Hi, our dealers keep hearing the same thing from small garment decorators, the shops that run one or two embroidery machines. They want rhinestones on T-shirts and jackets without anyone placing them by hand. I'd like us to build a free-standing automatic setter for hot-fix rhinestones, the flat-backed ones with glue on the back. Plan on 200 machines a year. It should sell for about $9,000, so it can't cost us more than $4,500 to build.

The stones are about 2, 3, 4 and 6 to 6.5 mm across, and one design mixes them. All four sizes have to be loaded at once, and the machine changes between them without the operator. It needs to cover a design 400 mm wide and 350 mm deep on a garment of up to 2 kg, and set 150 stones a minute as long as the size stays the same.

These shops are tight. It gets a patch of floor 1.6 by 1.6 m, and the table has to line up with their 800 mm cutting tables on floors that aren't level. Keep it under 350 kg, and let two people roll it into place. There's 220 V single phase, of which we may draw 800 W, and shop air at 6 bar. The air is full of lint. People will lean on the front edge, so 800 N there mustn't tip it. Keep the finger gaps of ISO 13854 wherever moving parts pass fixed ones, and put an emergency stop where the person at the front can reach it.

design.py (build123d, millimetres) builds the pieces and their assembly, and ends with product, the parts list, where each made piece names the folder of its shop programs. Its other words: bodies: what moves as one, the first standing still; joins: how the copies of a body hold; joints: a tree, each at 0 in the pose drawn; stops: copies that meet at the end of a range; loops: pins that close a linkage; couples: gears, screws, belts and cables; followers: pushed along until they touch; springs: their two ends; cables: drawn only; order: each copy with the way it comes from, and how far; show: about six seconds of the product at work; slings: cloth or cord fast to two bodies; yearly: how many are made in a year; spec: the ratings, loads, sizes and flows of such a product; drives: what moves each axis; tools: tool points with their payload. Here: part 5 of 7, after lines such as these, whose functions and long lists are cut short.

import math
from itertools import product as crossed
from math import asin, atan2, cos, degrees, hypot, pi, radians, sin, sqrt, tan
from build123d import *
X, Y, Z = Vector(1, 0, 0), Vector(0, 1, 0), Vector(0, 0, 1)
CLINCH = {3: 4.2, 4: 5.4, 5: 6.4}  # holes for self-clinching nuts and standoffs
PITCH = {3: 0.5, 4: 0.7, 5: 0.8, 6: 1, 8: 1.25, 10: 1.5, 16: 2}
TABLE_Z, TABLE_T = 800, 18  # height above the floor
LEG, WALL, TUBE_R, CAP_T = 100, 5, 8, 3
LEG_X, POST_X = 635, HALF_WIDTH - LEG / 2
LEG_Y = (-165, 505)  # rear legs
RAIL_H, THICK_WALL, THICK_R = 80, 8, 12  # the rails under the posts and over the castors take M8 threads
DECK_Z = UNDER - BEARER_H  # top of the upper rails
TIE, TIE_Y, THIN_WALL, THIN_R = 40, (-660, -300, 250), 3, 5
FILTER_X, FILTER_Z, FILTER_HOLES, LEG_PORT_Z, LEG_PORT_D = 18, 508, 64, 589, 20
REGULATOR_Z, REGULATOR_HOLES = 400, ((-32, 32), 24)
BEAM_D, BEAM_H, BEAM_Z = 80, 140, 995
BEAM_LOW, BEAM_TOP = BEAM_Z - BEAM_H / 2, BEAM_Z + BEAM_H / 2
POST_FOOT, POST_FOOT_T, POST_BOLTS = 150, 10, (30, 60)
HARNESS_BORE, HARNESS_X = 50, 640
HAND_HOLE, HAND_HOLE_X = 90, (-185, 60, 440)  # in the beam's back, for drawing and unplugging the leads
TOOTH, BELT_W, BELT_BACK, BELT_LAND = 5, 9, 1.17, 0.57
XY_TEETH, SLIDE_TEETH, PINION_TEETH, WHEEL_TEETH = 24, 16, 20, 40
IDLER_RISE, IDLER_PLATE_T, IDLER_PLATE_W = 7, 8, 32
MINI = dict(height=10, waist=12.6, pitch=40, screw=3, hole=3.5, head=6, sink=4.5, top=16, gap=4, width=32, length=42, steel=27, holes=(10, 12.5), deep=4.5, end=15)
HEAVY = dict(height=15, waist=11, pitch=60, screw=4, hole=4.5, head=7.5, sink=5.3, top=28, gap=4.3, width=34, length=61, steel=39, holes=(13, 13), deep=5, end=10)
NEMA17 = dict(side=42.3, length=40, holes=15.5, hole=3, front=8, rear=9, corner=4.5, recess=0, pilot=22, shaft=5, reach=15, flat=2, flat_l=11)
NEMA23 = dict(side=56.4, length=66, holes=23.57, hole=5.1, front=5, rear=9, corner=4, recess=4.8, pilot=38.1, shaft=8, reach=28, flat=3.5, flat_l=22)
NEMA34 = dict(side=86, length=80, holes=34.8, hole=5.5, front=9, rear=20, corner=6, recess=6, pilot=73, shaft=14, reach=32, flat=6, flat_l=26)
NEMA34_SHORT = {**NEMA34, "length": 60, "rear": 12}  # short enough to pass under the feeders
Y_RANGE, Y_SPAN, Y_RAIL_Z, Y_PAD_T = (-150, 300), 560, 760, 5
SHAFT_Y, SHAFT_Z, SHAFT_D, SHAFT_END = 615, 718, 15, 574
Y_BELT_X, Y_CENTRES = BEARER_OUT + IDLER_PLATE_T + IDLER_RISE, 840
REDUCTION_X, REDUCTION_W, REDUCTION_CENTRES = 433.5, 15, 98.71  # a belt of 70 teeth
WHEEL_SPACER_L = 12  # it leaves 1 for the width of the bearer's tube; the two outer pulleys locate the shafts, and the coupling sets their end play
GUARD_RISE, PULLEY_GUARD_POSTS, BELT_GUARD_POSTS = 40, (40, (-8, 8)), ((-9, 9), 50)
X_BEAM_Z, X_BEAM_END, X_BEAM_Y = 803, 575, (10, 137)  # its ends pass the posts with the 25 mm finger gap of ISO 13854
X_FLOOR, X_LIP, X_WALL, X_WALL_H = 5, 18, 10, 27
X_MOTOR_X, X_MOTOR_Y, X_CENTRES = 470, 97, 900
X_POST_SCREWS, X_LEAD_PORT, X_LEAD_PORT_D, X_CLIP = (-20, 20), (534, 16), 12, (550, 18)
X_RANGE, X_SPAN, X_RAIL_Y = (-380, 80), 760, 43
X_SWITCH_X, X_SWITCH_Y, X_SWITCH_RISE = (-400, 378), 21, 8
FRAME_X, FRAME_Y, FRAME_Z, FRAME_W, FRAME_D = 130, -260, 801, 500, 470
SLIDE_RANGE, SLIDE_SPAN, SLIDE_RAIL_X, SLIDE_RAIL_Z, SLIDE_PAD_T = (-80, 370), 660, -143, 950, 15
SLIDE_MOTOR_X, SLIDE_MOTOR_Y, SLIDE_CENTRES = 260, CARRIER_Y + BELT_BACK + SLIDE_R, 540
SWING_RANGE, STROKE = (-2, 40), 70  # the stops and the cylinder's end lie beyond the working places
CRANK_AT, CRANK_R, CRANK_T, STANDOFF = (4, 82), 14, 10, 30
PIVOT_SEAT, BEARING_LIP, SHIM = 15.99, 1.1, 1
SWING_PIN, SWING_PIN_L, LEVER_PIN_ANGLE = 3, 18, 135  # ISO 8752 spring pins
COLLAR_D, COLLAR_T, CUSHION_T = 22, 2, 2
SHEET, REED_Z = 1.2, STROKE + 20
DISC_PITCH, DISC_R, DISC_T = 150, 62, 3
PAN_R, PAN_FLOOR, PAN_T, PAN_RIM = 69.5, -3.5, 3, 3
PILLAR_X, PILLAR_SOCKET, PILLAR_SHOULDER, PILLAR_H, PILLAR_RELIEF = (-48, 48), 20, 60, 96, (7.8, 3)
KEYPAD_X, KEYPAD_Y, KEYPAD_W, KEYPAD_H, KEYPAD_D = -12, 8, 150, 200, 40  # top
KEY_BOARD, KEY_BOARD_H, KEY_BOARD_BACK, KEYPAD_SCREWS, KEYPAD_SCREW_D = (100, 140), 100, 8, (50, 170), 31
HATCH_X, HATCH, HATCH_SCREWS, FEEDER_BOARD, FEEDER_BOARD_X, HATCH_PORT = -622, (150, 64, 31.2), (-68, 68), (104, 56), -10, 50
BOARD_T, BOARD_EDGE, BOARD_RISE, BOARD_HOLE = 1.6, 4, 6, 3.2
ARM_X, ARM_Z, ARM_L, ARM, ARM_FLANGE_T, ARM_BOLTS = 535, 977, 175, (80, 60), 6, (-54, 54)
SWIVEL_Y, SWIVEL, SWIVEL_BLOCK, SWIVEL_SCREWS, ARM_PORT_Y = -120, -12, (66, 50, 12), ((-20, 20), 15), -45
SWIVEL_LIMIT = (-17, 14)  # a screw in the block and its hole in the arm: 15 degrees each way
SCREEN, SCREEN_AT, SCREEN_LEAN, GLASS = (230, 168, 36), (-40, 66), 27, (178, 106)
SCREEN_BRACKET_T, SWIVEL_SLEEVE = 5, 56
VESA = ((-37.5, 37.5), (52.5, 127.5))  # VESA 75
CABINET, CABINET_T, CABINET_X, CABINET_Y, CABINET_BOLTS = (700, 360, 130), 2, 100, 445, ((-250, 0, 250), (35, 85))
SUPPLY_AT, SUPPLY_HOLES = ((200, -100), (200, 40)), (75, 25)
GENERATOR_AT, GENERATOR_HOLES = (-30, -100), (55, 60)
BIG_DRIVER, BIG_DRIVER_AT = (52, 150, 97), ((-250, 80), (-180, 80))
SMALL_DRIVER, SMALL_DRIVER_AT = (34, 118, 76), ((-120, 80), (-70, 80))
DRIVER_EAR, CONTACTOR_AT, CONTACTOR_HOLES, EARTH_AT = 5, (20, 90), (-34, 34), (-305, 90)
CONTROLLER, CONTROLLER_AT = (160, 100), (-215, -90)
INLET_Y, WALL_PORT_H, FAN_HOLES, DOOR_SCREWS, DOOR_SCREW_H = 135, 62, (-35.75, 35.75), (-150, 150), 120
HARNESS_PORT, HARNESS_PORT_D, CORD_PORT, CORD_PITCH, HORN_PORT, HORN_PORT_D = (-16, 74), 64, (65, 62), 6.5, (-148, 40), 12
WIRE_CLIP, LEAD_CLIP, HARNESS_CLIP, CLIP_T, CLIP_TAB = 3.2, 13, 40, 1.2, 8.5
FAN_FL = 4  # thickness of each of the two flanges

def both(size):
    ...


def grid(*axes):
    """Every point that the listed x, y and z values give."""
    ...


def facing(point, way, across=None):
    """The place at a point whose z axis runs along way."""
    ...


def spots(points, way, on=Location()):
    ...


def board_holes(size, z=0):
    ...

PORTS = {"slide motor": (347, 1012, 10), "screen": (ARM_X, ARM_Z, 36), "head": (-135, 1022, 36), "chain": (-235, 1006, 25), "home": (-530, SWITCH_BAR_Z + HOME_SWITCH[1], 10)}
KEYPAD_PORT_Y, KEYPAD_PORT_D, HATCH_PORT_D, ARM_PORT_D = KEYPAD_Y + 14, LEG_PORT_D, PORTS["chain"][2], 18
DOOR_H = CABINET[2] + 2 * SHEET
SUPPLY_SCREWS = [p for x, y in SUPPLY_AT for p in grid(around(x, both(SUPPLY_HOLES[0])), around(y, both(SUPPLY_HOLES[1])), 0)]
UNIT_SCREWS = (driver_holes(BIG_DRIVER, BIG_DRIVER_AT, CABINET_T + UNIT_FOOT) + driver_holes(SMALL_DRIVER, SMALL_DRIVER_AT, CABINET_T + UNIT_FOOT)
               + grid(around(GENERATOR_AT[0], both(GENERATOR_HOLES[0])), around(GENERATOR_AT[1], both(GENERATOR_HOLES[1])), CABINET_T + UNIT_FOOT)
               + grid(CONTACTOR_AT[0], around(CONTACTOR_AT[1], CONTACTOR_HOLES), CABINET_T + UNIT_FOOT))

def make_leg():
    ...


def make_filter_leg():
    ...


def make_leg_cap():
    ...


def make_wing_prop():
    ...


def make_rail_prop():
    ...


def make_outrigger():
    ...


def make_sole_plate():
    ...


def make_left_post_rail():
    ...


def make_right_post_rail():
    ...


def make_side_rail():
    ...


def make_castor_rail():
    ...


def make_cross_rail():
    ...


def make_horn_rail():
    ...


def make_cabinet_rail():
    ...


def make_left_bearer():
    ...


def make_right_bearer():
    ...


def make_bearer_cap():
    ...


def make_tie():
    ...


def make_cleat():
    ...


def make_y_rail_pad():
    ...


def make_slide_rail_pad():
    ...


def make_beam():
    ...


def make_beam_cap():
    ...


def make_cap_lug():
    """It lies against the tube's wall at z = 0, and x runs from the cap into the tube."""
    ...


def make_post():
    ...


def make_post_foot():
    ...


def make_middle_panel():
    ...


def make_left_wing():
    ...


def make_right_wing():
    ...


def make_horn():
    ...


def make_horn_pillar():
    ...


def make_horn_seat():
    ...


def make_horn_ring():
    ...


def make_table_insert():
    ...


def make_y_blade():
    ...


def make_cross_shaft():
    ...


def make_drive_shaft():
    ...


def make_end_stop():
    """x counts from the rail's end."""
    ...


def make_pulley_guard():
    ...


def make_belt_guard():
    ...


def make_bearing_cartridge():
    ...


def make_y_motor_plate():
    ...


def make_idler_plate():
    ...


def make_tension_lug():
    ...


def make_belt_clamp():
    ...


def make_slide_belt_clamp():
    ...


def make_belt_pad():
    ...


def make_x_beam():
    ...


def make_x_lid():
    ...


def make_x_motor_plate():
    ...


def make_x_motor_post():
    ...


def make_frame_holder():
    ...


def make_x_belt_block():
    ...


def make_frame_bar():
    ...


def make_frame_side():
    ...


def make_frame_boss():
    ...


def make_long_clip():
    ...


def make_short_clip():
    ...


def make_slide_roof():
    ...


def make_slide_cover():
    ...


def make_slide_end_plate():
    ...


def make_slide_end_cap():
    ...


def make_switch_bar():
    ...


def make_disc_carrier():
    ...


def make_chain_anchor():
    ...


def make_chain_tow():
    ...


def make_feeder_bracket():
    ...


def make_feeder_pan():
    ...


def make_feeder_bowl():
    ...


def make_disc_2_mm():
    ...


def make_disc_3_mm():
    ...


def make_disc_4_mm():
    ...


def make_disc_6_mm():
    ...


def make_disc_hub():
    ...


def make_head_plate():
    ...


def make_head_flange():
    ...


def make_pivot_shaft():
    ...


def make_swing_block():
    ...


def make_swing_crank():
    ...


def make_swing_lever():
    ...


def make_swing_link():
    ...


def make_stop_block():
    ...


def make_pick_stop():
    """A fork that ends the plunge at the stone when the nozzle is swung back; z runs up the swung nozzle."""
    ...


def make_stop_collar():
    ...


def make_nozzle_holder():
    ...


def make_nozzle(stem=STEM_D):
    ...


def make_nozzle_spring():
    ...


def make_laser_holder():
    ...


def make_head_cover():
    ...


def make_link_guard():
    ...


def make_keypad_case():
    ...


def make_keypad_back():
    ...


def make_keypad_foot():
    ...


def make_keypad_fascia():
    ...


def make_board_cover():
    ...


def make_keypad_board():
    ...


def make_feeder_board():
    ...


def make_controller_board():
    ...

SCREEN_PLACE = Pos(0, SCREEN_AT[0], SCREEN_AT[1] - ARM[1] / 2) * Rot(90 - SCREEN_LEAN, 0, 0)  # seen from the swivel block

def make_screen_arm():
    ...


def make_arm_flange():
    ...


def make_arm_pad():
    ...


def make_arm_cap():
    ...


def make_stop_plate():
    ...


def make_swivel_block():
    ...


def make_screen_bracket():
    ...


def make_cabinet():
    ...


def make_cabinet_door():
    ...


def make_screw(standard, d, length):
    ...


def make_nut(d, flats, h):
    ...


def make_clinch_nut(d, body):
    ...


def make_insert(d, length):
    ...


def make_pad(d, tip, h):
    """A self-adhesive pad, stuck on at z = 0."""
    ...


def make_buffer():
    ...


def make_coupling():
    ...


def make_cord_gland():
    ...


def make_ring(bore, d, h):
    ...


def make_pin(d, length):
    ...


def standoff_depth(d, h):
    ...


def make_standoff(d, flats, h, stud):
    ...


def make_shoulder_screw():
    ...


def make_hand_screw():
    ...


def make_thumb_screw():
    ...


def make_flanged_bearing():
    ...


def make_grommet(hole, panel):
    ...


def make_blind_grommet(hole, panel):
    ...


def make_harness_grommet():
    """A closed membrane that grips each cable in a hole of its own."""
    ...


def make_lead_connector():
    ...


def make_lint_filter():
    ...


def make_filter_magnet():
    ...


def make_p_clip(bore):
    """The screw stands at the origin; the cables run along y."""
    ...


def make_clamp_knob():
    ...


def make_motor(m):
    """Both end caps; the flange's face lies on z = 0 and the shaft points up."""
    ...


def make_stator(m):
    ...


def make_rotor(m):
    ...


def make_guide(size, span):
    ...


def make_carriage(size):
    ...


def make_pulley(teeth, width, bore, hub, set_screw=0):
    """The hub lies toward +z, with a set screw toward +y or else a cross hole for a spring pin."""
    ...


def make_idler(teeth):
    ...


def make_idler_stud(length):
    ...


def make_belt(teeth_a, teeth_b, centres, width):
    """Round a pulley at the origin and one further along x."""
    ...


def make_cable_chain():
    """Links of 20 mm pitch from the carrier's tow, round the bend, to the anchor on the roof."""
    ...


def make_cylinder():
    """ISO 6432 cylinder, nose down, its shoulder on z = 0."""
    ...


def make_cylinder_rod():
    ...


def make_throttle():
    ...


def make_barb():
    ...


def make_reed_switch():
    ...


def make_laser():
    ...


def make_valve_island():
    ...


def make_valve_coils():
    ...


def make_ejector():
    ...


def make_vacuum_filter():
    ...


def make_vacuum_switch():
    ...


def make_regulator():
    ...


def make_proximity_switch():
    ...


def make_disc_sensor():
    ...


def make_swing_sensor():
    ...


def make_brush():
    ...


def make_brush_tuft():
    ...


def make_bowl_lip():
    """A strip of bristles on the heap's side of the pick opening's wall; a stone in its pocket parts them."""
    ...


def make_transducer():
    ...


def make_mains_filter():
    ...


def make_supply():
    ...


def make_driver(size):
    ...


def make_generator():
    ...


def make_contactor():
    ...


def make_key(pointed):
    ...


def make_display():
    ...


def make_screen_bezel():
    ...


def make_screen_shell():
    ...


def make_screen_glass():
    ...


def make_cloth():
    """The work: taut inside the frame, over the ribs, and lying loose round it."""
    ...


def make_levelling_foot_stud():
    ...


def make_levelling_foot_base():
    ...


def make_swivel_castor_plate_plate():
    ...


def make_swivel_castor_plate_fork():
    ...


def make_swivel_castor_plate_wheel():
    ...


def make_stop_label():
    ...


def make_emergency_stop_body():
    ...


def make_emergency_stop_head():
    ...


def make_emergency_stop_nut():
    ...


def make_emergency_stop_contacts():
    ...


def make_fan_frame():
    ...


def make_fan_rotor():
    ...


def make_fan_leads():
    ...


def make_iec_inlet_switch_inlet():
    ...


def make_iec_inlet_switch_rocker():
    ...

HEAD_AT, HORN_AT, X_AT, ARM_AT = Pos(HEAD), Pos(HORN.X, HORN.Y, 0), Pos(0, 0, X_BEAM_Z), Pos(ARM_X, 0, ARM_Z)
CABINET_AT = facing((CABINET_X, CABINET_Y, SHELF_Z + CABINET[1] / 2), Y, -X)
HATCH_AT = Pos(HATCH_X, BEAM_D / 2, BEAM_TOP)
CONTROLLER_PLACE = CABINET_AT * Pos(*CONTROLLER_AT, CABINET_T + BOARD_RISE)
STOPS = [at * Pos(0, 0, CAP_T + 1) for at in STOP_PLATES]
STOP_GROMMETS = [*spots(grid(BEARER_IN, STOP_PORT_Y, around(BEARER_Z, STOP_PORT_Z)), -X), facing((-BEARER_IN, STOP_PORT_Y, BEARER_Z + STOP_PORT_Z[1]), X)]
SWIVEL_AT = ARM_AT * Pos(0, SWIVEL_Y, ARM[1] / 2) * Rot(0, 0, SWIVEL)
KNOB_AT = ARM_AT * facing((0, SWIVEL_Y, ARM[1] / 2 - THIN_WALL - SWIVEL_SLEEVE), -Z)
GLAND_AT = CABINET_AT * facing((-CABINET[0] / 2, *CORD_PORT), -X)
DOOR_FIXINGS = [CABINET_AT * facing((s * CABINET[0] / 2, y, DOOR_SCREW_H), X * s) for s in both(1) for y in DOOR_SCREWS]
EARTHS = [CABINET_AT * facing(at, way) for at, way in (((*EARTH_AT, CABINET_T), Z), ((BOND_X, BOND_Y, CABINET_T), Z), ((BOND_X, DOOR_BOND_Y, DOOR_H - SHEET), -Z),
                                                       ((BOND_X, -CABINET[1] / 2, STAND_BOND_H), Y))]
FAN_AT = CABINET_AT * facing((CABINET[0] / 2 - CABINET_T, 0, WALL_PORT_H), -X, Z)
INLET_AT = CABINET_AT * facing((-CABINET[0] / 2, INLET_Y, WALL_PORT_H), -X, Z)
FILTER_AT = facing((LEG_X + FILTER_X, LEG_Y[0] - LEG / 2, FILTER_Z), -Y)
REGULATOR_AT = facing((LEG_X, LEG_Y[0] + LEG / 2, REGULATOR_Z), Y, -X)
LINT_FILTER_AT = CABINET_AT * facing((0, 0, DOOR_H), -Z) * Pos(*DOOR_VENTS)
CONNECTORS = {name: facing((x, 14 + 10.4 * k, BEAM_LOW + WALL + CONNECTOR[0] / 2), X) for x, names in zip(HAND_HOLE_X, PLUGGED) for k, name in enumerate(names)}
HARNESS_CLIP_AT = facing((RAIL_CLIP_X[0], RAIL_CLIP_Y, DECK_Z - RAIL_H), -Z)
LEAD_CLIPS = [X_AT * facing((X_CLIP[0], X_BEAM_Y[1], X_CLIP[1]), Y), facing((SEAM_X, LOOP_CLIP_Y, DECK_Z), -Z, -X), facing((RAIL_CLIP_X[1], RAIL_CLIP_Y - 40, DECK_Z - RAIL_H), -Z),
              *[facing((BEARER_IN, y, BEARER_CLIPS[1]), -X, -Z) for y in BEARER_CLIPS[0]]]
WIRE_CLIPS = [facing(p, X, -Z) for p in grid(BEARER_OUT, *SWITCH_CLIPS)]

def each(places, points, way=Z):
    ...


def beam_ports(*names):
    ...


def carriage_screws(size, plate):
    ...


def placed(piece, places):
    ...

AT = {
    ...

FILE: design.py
    "Emergency stop contacts": STOPS,
    "Swivel block": [SWIVEL_AT],
    "Screen bracket": [SWIVEL_AT],
    "Swivel screw": spots(grid(*SWIVEL_SCREWS, 0), -Z, SWIVEL_AT),
    "Swivel limit screw": [SWIVEL_AT * Pos(0, SWIVEL_LIMIT[0], SWIVEL_BLOCK[2])],
    "Swivel sleeve": [KNOB_AT * Pos(0, 0, -SWIVEL_SLEEVE)],
    "Swivel knob": [KNOB_AT],
    "Touchscreen": [SWIVEL_AT * SCREEN_PLACE],
    "Touchscreen bezel": [SWIVEL_AT * SCREEN_PLACE],
    "Touchscreen panel": [SWIVEL_AT * SCREEN_PLACE],
    "Screen screw": each([SWIVEL_AT * SCREEN_PLACE], grid(*VESA, -SCREEN[2] - SCREEN_BRACKET_T), -Z),
    # Cabinet, mains and air
    "Cabinet": [CABINET_AT],
    "Cabinet bolt": spots(grid(CABINET_BOLTS[0], CABINET_T - CABINET[1] / 2, CABINET_BOLTS[1]), Y, CABINET_AT),
    "Cabinet nut": spots([(x, y, 0) for x, y, _ in UNIT_SCREWS], -Z, CABINET_AT) + each(EARTHS[:2] + DOOR_FIXINGS, [(0, 0, -CABINET_T)], -Z),
    "Cabinet standoff": each([CONTROLLER_PLACE], board_holes(CONTROLLER, -CABINET_T - BOARD_RISE)),
    "Cabinet door": [CABINET_AT * facing((0, 0, DOOR_H), -Z)],
    "Lint filter": [LINT_FILTER_AT],
    "Filter magnet": [LINT_FILTER_AT],
    "Door nut": each(EARTHS[2:3], [(0, 0, -SHEET)], -Z),
    "Door screw": each(DOOR_FIXINGS, [(0, 0, SHEET)]),
    "Motor supply": [CABINET_AT * Pos(*SUPPLY_AT[0], CABINET_T)],
    "Logic supply": [CABINET_AT * Pos(*SUPPLY_AT[1], CABINET_T)],
    "Supply screw": spots(SUPPLY_SCREWS, -Z, CABINET_AT),
    "Frame driver": [CABINET_AT * Pos(*at, CABINET_T) for at in BIG_DRIVER_AT],
    "Head driver": [CABINET_AT * Pos(*at, CABINET_T) for at in SMALL_DRIVER_AT],
    "Generator": [CABINET_AT * Pos(*GENERATOR_AT, CABINET_T)],
    "Contactor": [CABINET_AT * Pos(*CONTACTOR_AT, CABINET_T)],
    "Unit screw": spots(UNIT_SCREWS, Z, CABINET_AT),
    "Controller board": [CONTROLLER_PLACE],
    "Earth tag": EARTHS,
    "Earth lock washer": each(EARTHS, [(0, 0, 1)]),
    "Earth screw": each(EARTHS[:3], [(0, 0, 1.5)]),
    "Stand earth screw": each(EARTHS[3:], [(0, 0, 1.5)]),
    "Fan": [FAN_AT],
    "Fan rotor": [FAN_AT],
    "Fan leads": [FAN_AT],
    "Fan nut": each([FAN_AT], grid(FAN_HOLES, FAN_HOLES, FAN_FL)),
    "Fan screw": each([FAN_AT], grid(FAN_HOLES, FAN_HOLES, -CABINET_T), -Z),
    "Mains inlet": [INLET_AT],
    "Mains rocker": [INLET_AT],
    "Harness grommet": spots([(-CABINET[0] / 2, *HARNESS_PORT)], -X, CABINET_AT),
    "Horn grommet": spots([(-CABINET[0] / 2, *HORN_PORT)], -X, CABINET_AT),
    "Cord gland": [GLAND_AT],
    "Gland nut": each([GLAND_AT], [(0, 0, -CABINET_T)], -Z),
    "X grommet": [X_AT * facing((X_LEAD_PORT[0], X_BEAM_Y[1], X_LEAD_PORT[1]), Y)],
    "Leg grommet": [facing((LEG_X, LEG_Y[0] + s * LEG / 2, LEG_PORT_Z), Y * s) for s in both(1)],
    "Keypad grommet": [Pos(KEYPAD_X, KEYPAD_PORT_Y, BEAM_TOP)],
    "Lead grommet": [*beam_ports("slide motor", "home"), *STOP_GROMMETS],
    "Chain grommet": [*beam_ports("chain"), HATCH_AT * Pos(HATCH_PORT, 0, 0)],
    "Bundle grommet": beam_ports("head", "screen"),
    "Arm grommet": [ARM_AT * Pos(0, ARM_PORT_Y, ARM[1] / 2)],
    "Post grommet": [Pos(HARNESS_X, BEAM_D / 2, BEAM_LOW + WALL)],
    "Foot grommet": [facing((HARNESS_X, BEAM_D / 2, DECK_Z), -Z)],
    "Rail grommet": [facing((HARNESS_X, BEAM_D / 2, DECK_Z - RAIL_H), -Z)],
    "Hand hole plug": spots(grid(HAND_HOLE_X, BEAM_D, BEAM_Z), Y),
    "Lead connector": list(CONNECTORS.values()),
    "Harness clip": [HARNESS_CLIP_AT],
    "Lead clip": LEAD_CLIPS,
    "Wire clip": WIRE_CLIPS,
    "Clip screw": each([*LEAD_CLIPS, HARNESS_CLIP_AT, *WIRE_CLIPS], [(0, 0, 2 * CLIP_T)]),
    "Mains filter": [FILTER_AT],
    "Filter screw": each([FILTER_AT], grid(0, both(FILTER_HOLES), 1)),
    "Air regulator": [REGULATOR_AT],
    "Regulator screw": each([REGULATOR_AT], grid(*REGULATOR_HOLES, 3)),
}

if __name__ == "__main__":
    assembly = Compound(children=[
        *placed(make_leg(), AT["Leg"]),  # Leg
        *placed(make_filter_leg(), AT["Filter leg"]),  # Filter leg
        *placed(make_leg_cap(), AT["Leg cap"]),  # Leg cap
        *placed(make_wing_prop(), AT["Wing prop"]),  # Wing prop
        *placed(make_rail_prop(), AT["Rail prop"]),  # Rail prop
        *placed(make_sole_plate(), AT["Sole plate"]),  # Sole plate
        *placed(make_left_post_rail(), AT["Left post rail"]),  # Left post rail
        *placed(make_right_post_rail(), AT["Right post rail"]),  # Right post rail
        *placed(make_side_rail(), AT["Side rail"]),  # Side rail
        *placed(make_castor_rail(), AT["Castor rail"]),  # Castor rail
        *placed(make_cross_rail(), AT["Cross rail"]),  # Cross rail
        *placed(make_horn_rail(), AT["Horn rail"]),  # Horn rail
        *placed(make_cabinet_rail(), AT["Cabinet rail"]),  # Cabinet rail
        *placed(make_left_bearer(), AT["Left bearer"]),  # Left bearer
        *placed(make_right_bearer(), AT["Right bearer"]),  # Right bearer
        *placed(make_bearer_cap(), AT["Bearer cap"]),  # Bearer cap
        *placed(make_tie(), AT["Tie"]),  # Tie
        *placed(make_outrigger(), AT["Outrigger"]),  # Outrigger
        *placed(make_cleat(), AT["Cleat"]),  # Cleat
        *placed(make_y_rail_pad(), AT["Y rail pad"]),  # Y rail pad
        *placed(make_levelling_foot_stud(), AT["Foot"]),  # Foot
        *placed(make_levelling_foot_base(), AT["Foot base"]),  # Foot base
        *placed(make_nut(16, 24, 8), AT["Foot nut"]),  # Foot nut
        *placed(make_swivel_castor_plate_plate(), AT["Castor"]),  # Castor
        *placed(make_swivel_castor_plate_fork(), AT["Castor fork"]),  # Castor fork
        *placed(make_swivel_castor_plate_wheel(), AT["Castor wheel"]),  # Castor wheel
        *placed(make_screw("ISO4762", 8, 12), AT["Castor screw"]),  # Castor screw
        *placed(make_beam(), AT["Beam"]),  # Beam
        *placed(make_beam_cap(), AT["Beam cap"]),  # Beam cap
        *placed(make_cap_lug(), AT["Cap lug"]),  # Cap lug
        *placed(make_screw("ISO7380", 4, 12), AT["Cap screw"]),  # Cap screw
        *placed(make_post(), AT["Post"]),  # Post
        *placed(make_post_foot(), AT["Post foot"]),  # Post foot
        *placed(make_ring(8.4, 16, 1.6), AT["Post washer"]),  # Post washer
        *placed(make_screw("ISO4762", 8, 20), AT["Post bolt"]),  # Post bolt
        *placed(make_arm_pad(), AT["Arm pad"]),  # Arm pad
        *placed(make_slide_rail_pad(), AT["Slide rail pad"]),  # Slide rail pad
        *placed(make_middle_panel(), AT["Middle panel"]),  # Middle panel
        *placed(make_left_wing(), AT["Left wing"]),  # Left wing
        *placed(make_right_wing(), AT["Right wing"]),  # Right wing
        *placed(make_screw("WOOD", 4, 16), AT["Table screw"]),  # Table screw
        *placed(make_screw("ISO4762", 8, 16), AT["Pillar screw"]),  # Pillar screw
        *placed(make_horn_pillar(), AT["Horn pillar"]),  # Horn pillar
        *placed(make_horn_seat(), AT["Horn seat"]),  # Horn seat
        *placed(make_nut(10, 16, 5), AT["Seat nut"]),  # Seat nut
        *placed(make_horn(), AT["Horn"]),  # Horn
        *placed(make_transducer(), AT["Transducer"]),  # Transducer
        *placed(make_horn_ring(), AT["Horn ring"]),  # Horn ring
        *placed(make_screw("ISO4762", 4, 16), AT["Ring screw"]),  # Ring screw
        *placed(make_table_insert(), AT["Table insert"]),  # Table insert
        *placed(make_screw("WOOD", 3, 12), AT["Insert screw"]),  # Insert screw
        *placed(make_guide(MINI, Y_SPAN), AT["Y rail"]),  # Y rail
        *placed(make_carriage(MINI), AT["Y carriage"]),  # Y carriage
        *placed(make_screw("ISO4762", 3, 10), AT["Y rail screw"]),  # Y rail screw
        *placed(make_end_stop(), AT["End stop"]),  # End stop
        *placed(make_buffer(), AT["Buffer"]),  # Buffer
        *placed(make_screw("ISO4762", 3, 20), AT["End stop screw"]),  # End stop screw
        *placed(make_y_blade(), AT["Y blade"]),  # Y blade
        *placed(make_screw("ISO7380", 3, 12), AT["Blade screw"]),  # Blade screw
        *placed(make_bearing_cartridge(), AT["Bearing cartridge"]),  # Bearing cartridge
        *placed(make_screw("ISO4762", 4, 10), AT["Cartridge screw"]),  # Cartridge screw
        *placed(make_ring(20.6, 32, 9), AT["Shaft bearing"]),  # Shaft bearing
        *placed(make_ring(15, 20.4, 9), AT["Shaft bearing inner ring"]),  # Shaft bearing inner ring
        *placed(make_ring(15.1, 20, 4.5), AT["Shaft spacer"]),  # Shaft spacer
        *placed(make_ring(15.1, 20, WHEEL_SPACER_L), AT["Wheel spacer"]),  # Wheel spacer
        *placed(make_drive_shaft(), AT["Drive shaft"]),  # Drive shaft
        *placed(make_coupling(), AT["Shaft coupling"]),  # Shaft coupling
        *placed(make_cross_shaft(), AT["Cross shaft"]),  # Cross shaft
        *placed(make_pulley(XY_TEETH, BELT_W, SHAFT_D, 26), AT["Y pulley"]),  # Y pulley
        *placed(make_pulley(WHEEL_TEETH, REDUCTION_W, SHAFT_D, 26), AT["Y wheel"]),  # Y wheel
        *placed(make_ring(2.4, 4, 26), AT["Pulley pin"]),  # Pulley pin
        *placed(make_y_motor_plate(), AT["Y motor plate"]),  # Y motor plate
        *placed(make_ring(5.3, 15, 2), AT["Motor plate washer"]),  # Motor plate washer
        *placed(make_screw("ISO4762", 5, 16), AT["Motor plate screw"]),  # Motor plate screw
        *placed(make_motor(NEMA34), AT["Y motor"]),  # Y motor
        *placed(make_stator(NEMA34), AT["Y motor stator"]),  # Y motor stator
        *placed(make_rotor(NEMA34), AT["Y motor shaft"]),  # Y motor shaft
        *placed(make_screw("ISO4762", 5, 16), AT["Y motor screw"]),  # Y motor screw
        *placed(make_pulley(PINION_TEETH, REDUCTION_W, 14, 26, 5), AT["Y pinion"]),  # Y pinion
        *placed(make_screw("ISO4026", 5, 6), AT["Pinion set screw"]),  # Pinion set screw
        *placed(make_belt(PINION_TEETH, WHEEL_TEETH, REDUCTION_CENTRES, REDUCTION_W), AT["Reduction belt"]),  # Reduction belt
        *placed(make_idler_plate(), AT["Idler plate"]),  # Idler plate
        *placed(make_tension_lug(), AT["Tension lug"]),  # Tension lug
        *placed(make_screw("ISO4762", 5, 16), AT["Tensioner screw"]),  # Tensioner screw
        *placed(make_ring(5.3, 10, 1), AT["Tensioner washer"]),  # Tensioner washer
        *placed(make_screw("ISO4762", 4, 30), AT["Pull screw"]),  # Pull screw
        *placed(make_idler_stud(7), AT["Idler stud"]),  # Idler stud
        *placed(make_idler(XY_TEETH), AT["Idler"]),  # Idler
        *placed(make_belt(XY_TEETH, XY_TEETH, Y_CENTRES, BELT_W), AT["Y belt"]),  # Y belt
        *placed(make_belt_pad(), AT["Belt pad"]),  # Belt pad
        *placed(make_belt_clamp(), AT["Belt clamp"]),  # Belt clamp
        *placed(make_screw("ISO4762", 3, 16), AT["Y clamp screw"]),  # Y clamp screw
        *placed(make_proximity_switch(), AT["Proximity switch"]),  # Proximity switch
        *placed(make_screw("ISO10642", 3, 10), AT["Switch screw"]),  # Switch screw
        *placed(make_ring(3.2, 6, X_SWITCH_RISE), AT["X switch spacer"]),  # X switch spacer
        *placed(make_screw("ISO10642", 3, 20), AT["X switch screw"]),  # X switch screw
        *placed(make_pulley_guard(), AT["Pulley guard"]),  # Pulley guard
        *placed(make_belt_guard(), AT["Belt guard"]),  # Belt guard

        *placed(make_standoff(4, 7, GUARD_RISE, 8), AT["Guard standoff"]),  # Guard standoff
        *placed(make_screw("ISO7380", 4, 8), AT["Guard screw"]),  # Guard screw
        *placed(make_x_beam(), AT["X beam"]),  # X beam
        *placed(make_screw("ISO4762", 4, 12), AT["X beam screw"]),  # X beam screw
        *placed(make_guide(MINI, X_SPAN), AT["X rail"]),  # X rail
        *placed(make_carriage(MINI), AT["X carriage"]),  # X carriage
        *placed(make_screw("ISO4762", 3, 10), AT["X rail screw"]),  # X rail screw
        *placed(make_clinch_nut(5, 8.7), AT["X tensioner nut"]),  # X tensioner nut
        *placed(make_x_motor_post(), AT["X motor post"]),  # X motor post
        *placed(make_screw("ISO10642", 4, 12), AT["X post screw"]),  # X post screw
        *placed(make_x_lid(), AT["X lid"]),  # X lid
        *placed(make_x_motor_plate(), AT["X motor plate"]),  # X motor plate
        *placed(make_screw("ISO7380", 4, 10), AT["Lid screw"]),  # Lid screw
        *placed(make_motor(NEMA34_SHORT), AT["X motor"]),  # X motor
        *placed(make_stator(NEMA34_SHORT), AT["X motor stator"]),  # X motor stator
        *placed(make_rotor(NEMA34_SHORT), AT["X motor shaft"]),  # X motor shaft
        *placed(make_screw("ISO4762", 5, 25), AT["X motor screw"]),  # X motor screw
        *placed(make_pulley(XY_TEETH, BELT_W, 14, 26, 5), AT["X pulley"]),  # X pulley
        *placed(make_screw("ISO4026", 5, 6), AT["X pulley set screw"]),  # X pulley set screw
        *placed(make_belt(XY_TEETH, XY_TEETH, X_CENTRES, BELT_W), AT["X belt"]),  # X belt
        *placed(make_frame_holder(), AT["Frame holder"]),  # Frame holder
        *placed(make_screw("ISO7380", 3, 6), AT["Holder screw"]),  # Holder screw
        *placed(make_x_belt_block(), AT["X belt block"]),  # X belt block
        *placed(make_screw("ISO7380", 3, 8), AT["Belt block screw"]),  # Belt block screw
        *placed(make_screw("ISO4762", 3, 12), AT["X clamp screw"]),  # X clamp screw
        *placed(make_frame_bar(), AT["Frame bar"]),  # Frame bar
        *placed(make_frame_side(), AT["Frame side"]),  # Frame side
        *placed(make_frame_boss(), AT["Frame boss"]),  # Frame boss
        *placed(make_screw("ISO4762", 5, 16), AT["Frame screw"]),  # Frame screw
        *placed(make_cloth(), AT["Cloth"]),  # Cloth
        *placed(make_pad(15, 15, FRAME_Z - TABLE_Z), AT["Frame glide"]),  # Frame glide
        *placed(make_long_clip(), AT["Long clip"]),  # Long clip
        *placed(make_short_clip(), AT["Short clip"]),  # Short clip
        *placed(make_short_clip(), AT["Grey clip"]),  # Grey clip
        *placed(make_guide(HEAVY, SLIDE_SPAN), AT["Slide rail"]),  # Slide rail
        *placed(make_carriage(HEAVY), AT["Slide carriage"]),  # Slide carriage
        *placed(make_screw("ISO4762", 4, 20), AT["Slide rail screw"]),  # Slide rail screw
        *placed(make_switch_bar(), AT["Switch bar"]),  # Switch bar
        *placed(make_screw("ISO10642", 4, 16), AT["Switch bar screw"]),  # Switch bar screw
        *placed(make_slide_roof(), AT["Slide roof"]),  # Slide roof
        *placed(make_screw("ISO7380", 5, 10), AT["Roof screw"]),  # Roof screw
        *placed(make_slide_cover(), AT["Slide cover"]),  # Slide cover
        *placed(make_screw("ISO7380", 4, 10), AT["Slide cover screw"]),  # Slide cover screw
        *placed(make_slide_end_plate(), AT["Slide end plate"]),  # Slide end plate
        *placed(make_slide_end_cap(), AT["Slide end cap"]),  # Slide end cap
        *placed(make_screw("ISO7380", 3, 8), AT["End plate screw"]),  # End plate screw
        *placed(make_motor(NEMA23), AT["Slide motor"]),  # Slide motor
        *placed(make_stator(NEMA23), AT["Slide motor stator"]),  # Slide motor stator
        *placed(make_rotor(NEMA23), AT["Slide motor shaft"]),  # Slide motor shaft
        *placed(make_screw("ISO4762", 4, 12), AT["Slide motor screw"]),  # Slide motor screw
        *placed(make_pulley(SLIDE_TEETH, BELT_W, 8, 17, 4), AT["Slide pulley"]),  # Slide pulley
        *placed(make_screw("ISO4026", 4, 5), AT["Slide pulley set screw"]),  # Slide pulley set screw
        *placed(make_idler_stud(16), AT["Slide idler stud"]),  # Slide idler stud
        *placed(make_idler(SLIDE_TEETH), AT["Slide idler"]),  # Slide idler
        *placed(make_nut(6, 10, 5.2), AT["Idler nut"]),  # Idler nut
        *placed(make_belt(SLIDE_TEETH, SLIDE_TEETH, SLIDE_CENTRES, BELT_W), AT["Slide belt"]),  # Slide belt
        *placed(make_disc_carrier(), AT["Disc carrier"]),  # Disc carrier
        *placed(make_screw("ISO4762", 4, 10), AT["Carrier screw"]),  # Carrier screw
        *placed(make_screw("ISO4762", 4, 6), AT["Lead tie screw"]),  # Lead tie screw
        *placed(make_slide_belt_clamp(), AT["Slide belt clamp"]),  # Slide belt clamp
        *placed(make_screw("ISO4762", 3, 12), AT["Slide clamp screw"]),  # Slide clamp screw
        *placed(make_chain_anchor(), AT["Chain anchor"]),  # Chain anchor
        *placed(make_screw("ISO7380", 4, 10), AT["Anchor screw"]),  # Anchor screw
        *placed(make_chain_tow(), AT["Chain tow"]),  # Chain tow
        *placed(make_screw("ISO7380", 4, 8), AT["Tow screw"]),  # Tow screw
        *placed(make_cable_chain(), AT["Cable chain"]),  # Cable chain
        *placed(make_screw("ISO7380", 3, 6), AT["Chain screw"]),  # Chain screw
        *placed(make_feeder_bracket(), AT["Feeder bracket"]),  # Feeder bracket
        *placed(make_ring(4.3, 9, 0.8), AT["Bracket washer"]),  # Bracket washer
        *placed(make_screw("ISO7380", 4, 10), AT["Bracket screw"]),  # Bracket screw
        *placed(make_motor(NEMA17), AT["Disc motor"]),  # Disc motor
        *placed(make_stator(NEMA17), AT["Disc motor stator"]),  # Disc motor stator
        *placed(make_rotor(NEMA17), AT["Disc motor shaft"]),  # Disc motor shaft
        *placed(make_feeder_pan(), AT["Feeder pan"]),  # Feeder pan
        *placed(make_insert(3, 5), AT["Pan insert"]),  # Pan insert
        *placed(make_screw("ISO10642", 3, 10), AT["Pan screw"]),  # Pan screw
        *placed(make_disc_sensor(), AT["Disc sensor"]),  # Disc sensor
        *placed(make_ring(5.1, 20, -DISC_T - PAN_FLOOR), AT["Hub washer"]),  # Hub washer
        *placed(make_disc_hub(), AT["Disc hub"]),  # Disc hub
        *placed(make_screw("ISO4026", 4, 10), AT["Hub set screw"]),  # Hub set screw
        *placed(make_pin(3, 10), AT["Drive pin"]),  # Drive pin
        *placed(make_disc_2_mm(), AT["Disc 2 mm"]),  # Disc 2 mm
        *placed(make_disc_3_mm(), AT["Disc 3 mm"]),  # Disc 3 mm
        *placed(make_disc_4_mm(), AT["Disc 4 mm"]),  # Disc 4 mm
        *placed(make_disc_6_mm(), AT["Disc 6 mm"]),  # Disc 6 mm
        *placed(make_screw("ISO4762", 3, 10), AT["Grip stud"]),  # Grip stud
        *placed(make_hand_screw(), AT["Hand screw"]),  # Hand screw
        *placed(make_feeder_bowl(), AT["Feeder bowl"]),  # Feeder bowl
        *placed(make_bowl_lip(), AT["Bowl lip"]),  # Bowl lip
        *placed(make_thumb_screw(), AT["Bowl screw"]),  # Bowl screw
        *placed(make_brush(), AT["Brush"]),  # Brush
        *placed(make_brush_tuft(), AT["Brush tuft"]),  # Brush tuft
        *placed(make_nut(5, 8, 2.5), AT["Brush nut"]),  # Brush nut
        *placed(make_head_flange(), AT["Head flange"]),  # Head flange
        *placed(make_pin(5, 16), AT["Head dowel"]),  # Head dowel
        *placed(make_screw("ISO4762", 5, 20), AT["Head bolt"]),  # Head bolt
        *placed(make_screw("ISO4762", 6, 16), AT["Root bolt"]),  # Root bolt
        *placed(make_head_plate(), AT["Head plate"]),  # Head plate
        *placed(make_flanged_bearing(), AT["Pivot bearing"]),  # Pivot bearing
        *placed(make_ring(8, 10.6, 5), AT["Pivot bearing inner ring"]),  # Pivot bearing inner ring
        *placed(make_pivot_shaft(), AT["Pivot shaft"]),  # Pivot shaft
        *placed(make_ring(8.1, 11, SHIM), AT["Pivot shim"]),  # Pivot shim
        *placed(make_swing_block(), AT["Swing block"]),  # Swing block
        *placed(make_swing_lever(), AT["Swing lever"]),  # Swing lever
        *placed(make_swing_crank(), AT["Swing crank"]),  # Swing crank
        *placed(make_ring(1.8, SWING_PIN, SWING_PIN_L), AT["Swing pin"]),  # Swing pin
        *placed(make_screw("ISO4762", 4, 16), AT["Crank screw"]),  # Crank screw
        *placed(make_swing_sensor(), AT["Swing sensor"]),  # Swing sensor
        *placed(make_swing_link(), AT["Swing link"]),  # Swing link
        *placed(make_ring(5, 8, 6), AT["Link bush"]),  # Link bush
        *placed(make_shoulder_screw(), AT["Link pin"]),  # Link pin
        *placed(make_stop_block(), AT["Stop block"]),  # Stop block
        *placed(make_screw("ISO4762", 4, 20), AT["Stop block screw"]),  # Stop block screw
        *placed(make_screw("ISO4026", 5, 16), AT["Stop screw"]),  # Stop screw
        *placed(make_nut(5, 8, 2.5), AT["Stop nut"]),  # Stop nut
        *placed(make_standoff(4, 7, STANDOFF, 8), AT["Motor standoff"]),  # Motor standoff
        *placed(make_motor(NEMA23), AT["Swing motor"]),  # Swing motor
        *placed(make_stator(NEMA23), AT["Swing motor stator"]),  # Swing motor stator
        *placed(make_rotor(NEMA23), AT["Swing motor shaft"]),  # Swing motor shaft
        *placed(make_screw("ISO4762", 4, 12), AT["Swing motor screw"]),  # Swing motor screw
        *placed(make_cylinder(), AT["Plunge cylinder"]),  # Plunge cylinder
        *placed(make_cylinder_rod(), AT["Plunge rod"]),  # Plunge rod
        *placed(make_nut(12, 18, 6), AT["Cylinder nut"]),  # Cylinder nut
        *placed(make_throttle(), AT["Throttle"]),  # Throttle
        *placed(make_reed_switch(), AT["Reed switch"]),  # Reed switch
        *placed(make_nut(4, 7, 2), AT["Rod nut"]),  # Rod nut
        *placed(make_stop_collar(), AT["Stop collar"]),  # Stop collar
        *placed(make_ring(14, COLLAR_D, CUSHION_T), AT["Stop cushion"]),  # Stop cushion
        *placed(make_pick_stop(), AT["Pick stop"]),  # Pick stop
        *placed(make_screw("ISO4762", 5, 12), AT["Pick stop screw"]),  # Pick stop screw
        *placed(make_nozzle_holder(), AT["Nozzle holder"]),  # Nozzle holder
        *placed(make_nozzle(), AT["Nozzle"]),  # Nozzle
        *placed(make_nozzle_spring(), AT["Nozzle spring"]),  # Nozzle spring
        *placed(make_screw("ISO7380", 3, 4), AT["Nozzle screw"]),  # Nozzle screw
        *placed(make_barb(), AT["Vacuum barb"]),  # Vacuum barb
        *placed(make_laser_holder(), AT["Laser holder"]),  # Laser holder
        *placed(make_laser(), AT["Laser pointer"]),  # Laser pointer
        *placed(make_screw("ISO4026", 4, 5), AT["Laser set screw"]),  # Laser set screw
        *placed(make_valve_island(), AT["Valve island"]),  # Valve island
        *placed(make_valve_coils(), AT["Valve coils"]),  # Valve coils
        *placed(make_screw("ISO4762", 4, 30), AT["Valve screw"]),  # Valve screw
        *placed(make_ejector(), AT["Ejector"]),  # Ejector
        *placed(make_vacuum_filter(), AT["Vacuum filter"]),  # Vacuum filter
        *placed(make_vacuum_switch(), AT["Vacuum switch"]),  # Vacuum switch
        *placed(make_screw("ISO4762", 4, 30), AT["Ejector screw"]),  # Ejector screw
        *placed(make_head_cover(), AT["Head cover"]),  # Head cover
        *placed(make_pad(12, 10.1, 6), AT["Cover bumper"]),  # Cover bumper
        *placed(make_link_guard(), AT["Link guard"]),  # Link guard
        *placed(make_screw("ISO7380", 3, 6), AT["Head cover screw"]),  # Head cover screw
        *placed(make_keypad_case(), AT["Keypad case"]),  # Keypad case
        *placed(make_keypad_back(), AT["Keypad back"]),  # Keypad back
        *placed(make_keypad_fascia(), AT["Keypad fascia"]),  # Keypad fascia
        *placed(make_keypad_foot(), AT["Keypad foot"]),  # Keypad foot
        *placed(make_screw("ISO4762", 5, 35), AT["Keypad bolt"]),  # Keypad bolt
        *placed(make_screw("ISO7380", 4, 8), AT["Keypad foot screw"]),  # Keypad foot screw
        *placed(make_screw("TAPPING", 2.9, 6.5), AT["Keypad screw"]),  # Keypad screw
        *placed(make_ring(3, CLINCH[3], KEY_BOARD_BACK), AT["Keypad standoff"]),  # Keypad standoff
        *placed(make_keypad_board(), AT["Keypad board"]),  # Keypad board
        *placed(make_screw("ISO7380", 3, 6), AT["Keypad board screw"]),  # Keypad board screw
        *placed(make_key(False), AT["Function key"]),  # Function key
        *placed(make_key(True), AT["Arrow key"]),  # Arrow key
        *placed(make_key(False), AT["Halt key"]),  # Halt key
        *placed(make_key(False), AT["Start key"]),  # Start key
        *placed(make_display(), AT["Keypad display"]),  # Keypad display
        *placed(make_feeder_board(), AT["Feeder board"]),  # Feeder board
        *placed(make_standoff(3, 5.5, BOARD_RISE, 6), AT["Board standoff"]),  # Board standoff
        *placed(make_screw("ISO7380", 3, 5), AT["Board screw"]),  # Board screw
        *placed(make_board_cover(), AT["Board cover"]),  # Board cover
        *placed(make_standoff(3, 5.5, 30, 6), AT["Cover standoff"]),  # Cover standoff
        *placed(make_screw("ISO7380", 3, 6), AT["Board cover screw"]),  # Board cover screw
        *placed(make_screen_arm(), AT["Screen arm"]),  # Screen arm
        *placed(make_arm_flange(), AT["Arm flange"]),  # Arm flange
        *placed(make_arm_cap(), AT["Arm cap"]),  # Arm cap
        *placed(make_stop_plate(), AT["Stop plate"]),  # Stop plate
        *placed(make_screw("ISO7380", 4, 8), AT["Stop plate screw"]),  # Stop plate screw
        *placed(make_screw("ISO4762", 8, 20), AT["Arm bolt"]),  # Arm bolt
        *placed(make_stop_label(), AT["Stop label"]),  # Stop label
        *placed(make_emergency_stop_body(), AT["Emergency stop"]),  # Emergency stop
        *placed(make_emergency_stop_head(), AT["Emergency stop head"]),  # Emergency stop head
        *placed(make_emergency_stop_nut(), AT["Emergency stop nut"]),  # Emergency stop nut
        *placed(make_emergency_stop_contacts(), AT["Emergency stop contacts"]),  # Emergency stop contacts
        *placed(make_swivel_block(), AT["Swivel block"]),  # Swivel block
        *placed(make_screen_bracket(), AT["Screen bracket"]),  # Screen bracket
        *placed(make_screw("ISO10642", 4, 16), AT["Swivel screw"]),  # Swivel screw
        *placed(make_screw("ISO4762", 5, 16), AT["Swivel limit screw"]),  # Swivel limit screw
        *placed(make_ring(8.4, 14, SWIVEL_SLEEVE), AT["Swivel sleeve"]),  # Swivel sleeve
        *placed(make_clamp_knob(), AT["Swivel knob"]),  # Swivel knob
        *placed(make_screen_shell(), AT["Touchscreen"]),  # Touchscreen
        *placed(make_screen_bezel(), AT["Touchscreen bezel"]),  # Touchscreen bezel
        *placed(make_screen_glass(), AT["Touchscreen panel"]),  # Touchscreen panel
        *placed(make_screw("ISO7380", 4, 12), AT["Screen screw"]),  # Screen screw
        *placed(make_cabinet(), AT["Cabinet"]),  # Cabinet
        *placed(make_screw("ISO4762", 5, 8), AT["Cabinet bolt"]),  # Cabinet bolt
        *placed(make_clinch_nut(4, 7.9), AT["Cabinet nut"]),  # Cabinet nut
        *placed(make_ring(3, CLINCH[3], CABINET_T + BOARD_RISE), AT["Cabinet standoff"]),  # Cabinet standoff
        *placed(make_cabinet_door(), AT["Cabinet door"]),  # Cabinet door
        *placed(make_lint_filter(), AT["Lint filter"]),  # Lint filter
        *placed(make_filter_magnet(), AT["Filter magnet"]),  # Filter magnet
        *placed(make_clinch_nut(4, 7.9), AT["Door nut"]),  # Door nut
        *placed(make_screw("ISO7380", 4, 8), AT["Door screw"]),  # Door screw
        *placed(make_supply(), AT["Motor supply"]),  # Motor supply
        *placed(make_supply(), AT["Logic supply"]),  # Logic supply
        *placed(make_screw("ISO7380", 4, 6), AT["Supply screw"]),  # Supply screw
        *placed(make_driver(BIG_DRIVER), AT["Frame driver"]),  # Frame driver
        *placed(make_driver(SMALL_DRIVER), AT["Head driver"]),  # Head driver
        *placed(make_generator(), AT["Generator"]),  # Generator
        *placed(make_contactor(), AT["Contactor"]),  # Contactor
        *placed(make_screw("ISO4762", 4, 8), AT["Unit screw"]),  # Unit screw
        *placed(make_controller_board(), AT["Controller board"]),  # Controller board
        *placed(make_ring(4.3, 9, 1), AT["Earth tag"]),  # Earth tag
        *placed(make_ring(4.3, 8, 0.5), AT["Earth lock washer"]),  # Earth lock washer
        *placed(make_screw("ISO4762", 4, 6), AT["Earth screw"]),  # Earth screw
        *placed(make_screw("ISO4762", 4, 8), AT["Stand earth screw"]),  # Stand earth screw
        *placed(make_fan_frame(), AT["Fan"]),  # Fan
        *placed(make_fan_rotor(), AT["Fan rotor"]),  # Fan rotor
        *placed(make_fan_leads(), AT["Fan leads"]),  # Fan leads
        *placed(make_nut(4, 7, 3.2), AT["Fan nut"]),  # Fan nut
        *placed(make_screw("ISO7380", 4, 12), AT["Fan screw"]),  # Fan screw
        *placed(make_iec_inlet_switch_inlet(), AT["Mains inlet"]),  # Mains inlet
        *placed(make_iec_inlet_switch_rocker(), AT["Mains rocker"]),  # Mains rocker
        *placed(make_harness_grommet(), AT["Harness grommet"]),  # Harness grommet
        *placed(make_grommet(HORN_PORT_D, CABINET_T), AT["Horn grommet"]),  # Horn grommet
        *placed(make_cord_gland(), AT["Cord gland"]),  # Cord gland
        *placed(make_nut(25, 32, 6), AT["Gland nut"]),  # Gland nut
        *placed(make_grommet(X_LEAD_PORT_D, X_WALL), AT["X grommet"]),  # X grommet
        *placed(make_grommet(LEG_PORT_D, WALL), AT["Leg grommet"]),  # Leg grommet
        *placed(make_grommet(KEYPAD_PORT_D, WALL), AT["Keypad grommet"]),  # Keypad grommet
        *placed(make_grommet(PORTS["home"][2], WALL), AT["Lead grommet"]),  # Lead grommet
        *placed(make_grommet(HATCH_PORT_D, WALL), AT["Chain grommet"]),  # Chain grommet
        *placed(make_grommet(PORTS["head"][2], WALL), AT["Bundle grommet"]),  # Bundle grommet
        *placed(make_grommet(ARM_PORT_D, THIN_WALL), AT["Arm grommet"]),  # Arm grommet
        *placed(make_grommet(HARNESS_BORE, WALL), AT["Post grommet"]),  # Post grommet
        *placed(make_grommet(HARNESS_BORE, POST_FOOT_T), AT["Foot grommet"]),  # Foot grommet
        *placed(make_grommet(HARNESS_BORE, THICK_WALL), AT["Rail grommet"]),  # Rail grommet
        *placed(make_blind_grommet(HAND_HOLE, WALL), AT["Hand hole plug"]),  # Hand hole plug
        *placed(make_lead_connector(), AT["Lead connector"]),  # Lead connector
        *placed(make_p_clip(HARNESS_CLIP), AT["Harness clip"]),  # Harness clip
        *placed(make_p_clip(LEAD_CLIP), AT["Lead clip"]),  # Lead clip
        *placed(make_p_clip(WIRE_CLIP), AT["Wire clip"]),  # Wire clip
        *placed(make_screw("ISO7380", 4, 8), AT["Clip screw"]),  # Clip screw
        *placed(make_mains_filter(), AT["Mains filter"]),  # Mains filter
        *placed(make_screw("ISO7380", 4, 8), AT["Filter screw"]),  # Filter screw
        *placed(make_regulator(), AT["Air regulator"]),  # Air regulator
        *placed(make_screw("ISO4762", 5, 10), AT["Regulator screw"]),  # Regulator screw
    ])


# The product

S235, DC01, FREE_CUTTING, ALU, PROFILE = "mild steel S235", "steel DC01", "free-cutting steel 11SMnPb30", "aluminium 6061-T6", "aluminium 6063-T6"
GREY, CREAM, WHITE, BEIGE, ZINC = "#c3c7cb paint", "#d6d0c6 paint", "#e2e2e2 paint", "#a8926a gloss paint", "zinc steel"
DARK, BLUE = "#1a1a1c anodised aluminium", "#12305a anodised aluminium"
BLACK, VIOLET, YELLOW, RED = "black plastic", "#6a5690 plastic", "#d09a1e plastic", "#c8202c plastic"
MOTOR_34 = "NEMA stepper motor 34, 86 x 80, D shaft 14, 4.5 N m"
MOTOR_34_SHORT = "NEMA stepper motor 34, 86 x 60, D shaft 14, 2.4 N m"
MOTOR_23 = "NEMA stepper motor 23, 56 x 66, D shaft 8, 1.5 N m"
MOTOR_17 = "NEMA stepper motor 17, 42 x 40, short D shaft 5, 0.42 N m"
Y_RAIL = "profile rail with two carriages, miniature 15, 590 long, 4.61 kN"
X_RAIL = "profile rail with two carriages, miniature 15, 790 long, 4.61 kN"
SLIDE_RAIL = "profile rail with two carriages, size 15, 680 long, 11.4 kN"
IDLER_24 = "idler pulley HTD 5M, 24 teeth, with ball bearings on an M6 stud"
IDLER_16 = "idler pulley HTD 5M, 16 teeth, with ball bearings on an M6 stud"
CASTOR = "swivel castor, top plate 100 x 85, 100 x 32 polyurethane, 150 kg"
FOOT = "levelling foot M16 x 100, base 80, rubber pad, 800 kg"
FAN = "axial fan 80 x 80 x 25, 24 V, 64 m3/h"
INLET = "IEC appliance inlet with switch and fuse, C14, 10 A, snap-in, 2 mm"
GLAND = "cable gland M25 x 1.5, nylon, with a two-hole seal for 6 mm cords"
BEARING_6002 = "sealed ball bearing 6002-2RS, 15 x 32 x 9"
F688 = "flanged ball bearing F688ZZ, 8 x 16 x 5"
BRUSH = "end brush, soft 0.1 mm nylon bristles, threaded stem M5 x 28"
DUST_FILTER = "dust filter 230 x 94, open-pore mat in a magnet frame"
CYLINDER = f"round air cylinder 10 x {STROKE}, magnetic piston, 47 N at 6 bar"
VALVE_ISLAND = "valve island 24 V: two 3/2 and two 2/2 solenoid valves"
EJECTOR = "vacuum ejector with filter and 24 V vacuum switch"
STOP_BUTTON = "emergency stop button 22 mm, 40 mm head, twist release, 2 NC"
TOUCHSCREEN = "touchscreen panel 8 inch with USB, 24 V 8 W, VESA 75"


def tapped(d, points, way, depth, pitch=None):
    return [{"male": False, "d": d, "pitch": pitch or PITCH[d], "from": list(p), "to": list(Vector(p) + way * depth)} for p in points]


def male(d, point, way, length, pitch=None):
    return [{**tapped(d, [point], way, length, pitch)[0], "male": True}]


def made(folder, material, finish, *threads):
    return {"folder": folder, "material": material, "finish": finish, **({"threads": sum(threads, [])} if threads else {})}


def unit(name, material, finish, grams, *threads):
    return {"bought": name, "material": material, "finish": finish, "grams": grams, **({"threads": sum(threads, [])} if threads else {})}


def spring_clip(folder, finish):
    return {**made(folder, "PVC", finish), "flexible": True}


def belt(size, grams):
    return {**unit(f"timing belt HTD 5M, {size}", "rubber", "black rubber", grams), "flexible": True}


def grommet(hole, panel, grams):
    return unit(f"push-in rubber grommet for a {hole} mm hole, {panel} mm panel", "rubber", "black rubber", grams)


def standoff(d, flats, h, stud, grams):
    name = f"male-female hexagon standoff M{d} x {h} + {stud}, {flats} across flats, brass"
    return unit(name, "brass", "nickel", grams, male(d, (0, 0, -1.5 * PITCH[d]), -Z, stud - 1.5 * PITCH[d]), tapped(d, [(0, 0, h)], -Z, standoff_depth(d, h)))


SUPPLY_THREADS = tapped(4, grid(both(SUPPLY_HOLES[0]), both(SUPPLY_HOLES[1]), 0), Z, 5)

PIECES = {
    # Stand
    "Leg": made("leg", S235, GREY),
    "Filter leg": made("filter_leg", S235, GREY),
    "Leg cap": made("leg_cap", S235, GREY),
    "Wing prop": made("wing_prop", S235, GREY),
    "Rail prop": made("rail_prop", S235, GREY),
    "Sole plate": made("sole_plate", S235, GREY),
    "Left post rail": made("left_post_rail", S235, GREY),
    "Right post rail": made("right_post_rail", S235, GREY),
    "Side rail": made("side_rail", S235, GREY),
    "Castor rail": made("castor_rail", S235, GREY),
    "Cross rail": made("cross_rail", S235, GREY),
    "Horn rail": made("horn_rail", S235, GREY),
    "Cabinet rail": made("cabinet_rail", S235, GREY),
    "Left bearer": made("left_bearer", S235, GREY),
    "Right bearer": made("right_bearer", S235, GREY),
    "Bearer cap": made("bearer_cap", S235, GREY),
    "Tie": made("tie", S235, GREY),
    "Outrigger": made("outrigger", S235, GREY),
    "Cleat": made("cleat", S235, GREY),
    "Y rail pad": made("y_rail_pad", S235, GREY),
    "Foot": unit(FOOT, "zinc steel", ZINC, 215.7, male(16, (0, 0, 0), Z, 100)),
    "Foot base": unit(FOOT, "pa6", BLACK, 55.1),
    "Foot nut": {"bought": "ISO4035 M16"},
    "Castor": unit(CASTOR, "zinc steel", ZINC, 295),
    "Castor fork": unit(CASTOR, "zinc steel", ZINC, 304),
    "Castor wheel": unit(CASTOR, "rubber", "grey", 198),
    "Castor screw": {"bought": "ISO4762 M8x12"},
    # Bridge and table
    "Beam": made("beam", S235, GREY),
    "Beam cap": made("beam_cap", S235, GREY),
    "Cap lug": made("cap_lug", S235, GREY),
    "Cap screw": {"bought": "ISO7380 M4x12"},
    "Post": made("post", S235, GREY),
    "Post foot": made("post_foot", S235, GREY),
    "Post washer": {"bought": "ISO7089 M8"},
    "Post bolt": {"bought": "ISO4762 M8x20"},
    "Arm pad": made("arm_pad", S235, GREY),
    "Slide rail pad": made("slide_rail_pad", S235, GREY),
    "Middle panel": made("middle_panel", "plywood", BEIGE),
    "Left wing": made("left_wing", "plywood", BEIGE),
    "Right wing": made("right_wing", "plywood", BEIGE),
    "Table screw": {"bought": "WOOD 4x16"},
    # Ultrasonic stack
    "Pillar screw": {"bought": "ISO4762 M8x16"},
    "Horn pillar": made("horn_pillar", FREE_CUTTING, ZINC, male(10, (0, 0, PILLAR_H), -Z, PILLAR_H - PILLAR_SHOULDER - PILLAR_RELIEF[1]), tapped(8, [(0, 0, 0)], Z, PILLAR_SOCKET - 2)),
    "Horn seat": made("horn_seat", S235, ZINC),
    "Seat nut": {"bought": "ISO4035 M10"},
    "Horn": made("horn", "alloy steel 42CrMo4", "ground steel"),
    "Transducer": unit("ultrasonic piezo transducer 40 kHz 200 W in a closed, earthed can with coaxial socket, stud M10", "aluminium", "aluminium", 250, male(10, (0, 0, 0), Z, 12)),
    "Horn ring": made("horn_ring", S235, ZINC),
    "Ring screw": {"bought": "ISO4762 M4x16"},
    "Table insert": made("table_insert", "stainless steel 304", "stainless steel"),
    "Insert screw": {"bought": "WOOD 3x12"},
    # Y axis
    "Y rail": unit(Y_RAIL, "bearing steel", "ground steel", 625),
    "Y carriage": unit(Y_RAIL, "bearing steel", "ground steel", 59, tapped(3, carriage_screws(MINI, 0), -Z, MINI["deep"])),
    "Y rail screw": {"bought": "ISO4762 M3x10"},
    "End stop": made("end_stop", ALU, DARK),
    "Buffer": unit("self-adhesive urethane buffer pad 20 x 15 x 5", "urethane rubber", "black rubber", 1.8),
    "End stop screw": {"bought": "ISO4762 M3x20"},
    "Y blade": made("y_blade", ALU, DARK),
    "Blade screw": {"bought": "ISO7380 M3x12"},
    "Bearing cartridge": made("bearing_cartridge", ALU, "aluminium"),
    "Cartridge screw": {"bought": "ISO4762 M4x10"},
    "Shaft bearing": unit(BEARING_6002, "bearing steel", "ground steel", 20),
    "Shaft bearing inner ring": unit(BEARING_6002, "bearing steel", "ground steel", 10),
    "Shaft spacer": unit("spacer ring 15 x 20 x 4.5", "steel", ZINC, 5),
    "Wheel spacer": unit(f"spacer ring 15 x 20 x {WHEEL_SPACER_L}", "steel", ZINC, 13),
    "Drive shaft": made("drive_shaft", "hardened shaft steel", "ground steel"),
    "Shaft coupling": unit("rigid clamp coupling, slit, bores 15 and 15, 34 x 50, 50 N m", "steel", "black steel", 270),
    "Cross shaft": made("cross_shaft", "hardened shaft steel", "ground steel"),
    "Y pulley": unit("timing pulley HTD 5M, 24 teeth, 9 mm belt, bore 15, pinned", ALU, "aluminium", 36),
    "Y wheel": unit("timing pulley HTD 5M, 40 teeth, 15 mm belt, bore 15, pinned", ALU, "aluminium", 150),
    "Pulley pin": unit("spring pin ISO 8752 4 x 26", "spring steel", "black steel", 1.6),
    "Y motor plate": made("y_motor_plate", S235, ZINC),
    "Motor plate washer": unit("thick washer DIN 7349, 5.3 x 15 x 2", "steel", ZINC, 2.4),
    "Motor plate screw": {"bought": "ISO4762 M5x16"},
    "Y motor": unit(MOTOR_34, "die-cast aluminium and steel", "black paint", 1200),
    "Y motor stator": unit(MOTOR_34, "laminated steel", "black paint", 950),
    "Y motor shaft": unit(MOTOR_34, "stainless steel 303", "ground steel", 125),
    "Y motor screw": {"bought": "ISO4762 M5x16"},
    "Y pinion": unit("timing pulley HTD 5M, 20 teeth, 15 mm belt, bore 14", ALU, "aluminium", 36, tapped(5, [(0, 13, 13.5)], -Y, 6)),
    "Pinion set screw": {"bought": "ISO4026 M5x6"},
    "Reduction belt": belt("15 wide, endless, 350 long", 21),
    "Idler plate": made("idler_plate", ALU, "aluminium"),
    "Tension lug": made("tension_lug", ALU, "aluminium"),
    "Tensioner screw": {"bought": "ISO4762 M5x16"},
    "Tensioner washer": {"bought": "ISO7089 M5"},
    "Pull screw": {"bought": "ISO4762 M4x30"},
    "Idler stud": unit(IDLER_24, "steel", ZINC, 14, male(6, (0, 0, -IDLER_RISE), -Z, 7)),
    "Idler": unit(IDLER_24, ALU, "aluminium", 38),
    "Y belt": belt("9 wide, endless, 1800 long", 65),
    "Belt pad": made("belt_pad", S235, ZINC),
    "Belt clamp": made("belt_clamp", ALU, "aluminium"),
    "Y clamp screw": {"bought": "ISO4762 M3x16"},
    "Proximity switch": unit("inductive proximity switch, flat, 24 V NPN, 3 mm", "PBT", BLACK, 12),
    "Switch screw": {"bought": "ISO10642 M3x10"},
    "X switch spacer": unit("spacer sleeve 3.2 x 6 x 8", "brass", "nickel", 1.4),
    "X switch screw": {"bought": "ISO10642 M3x20"},
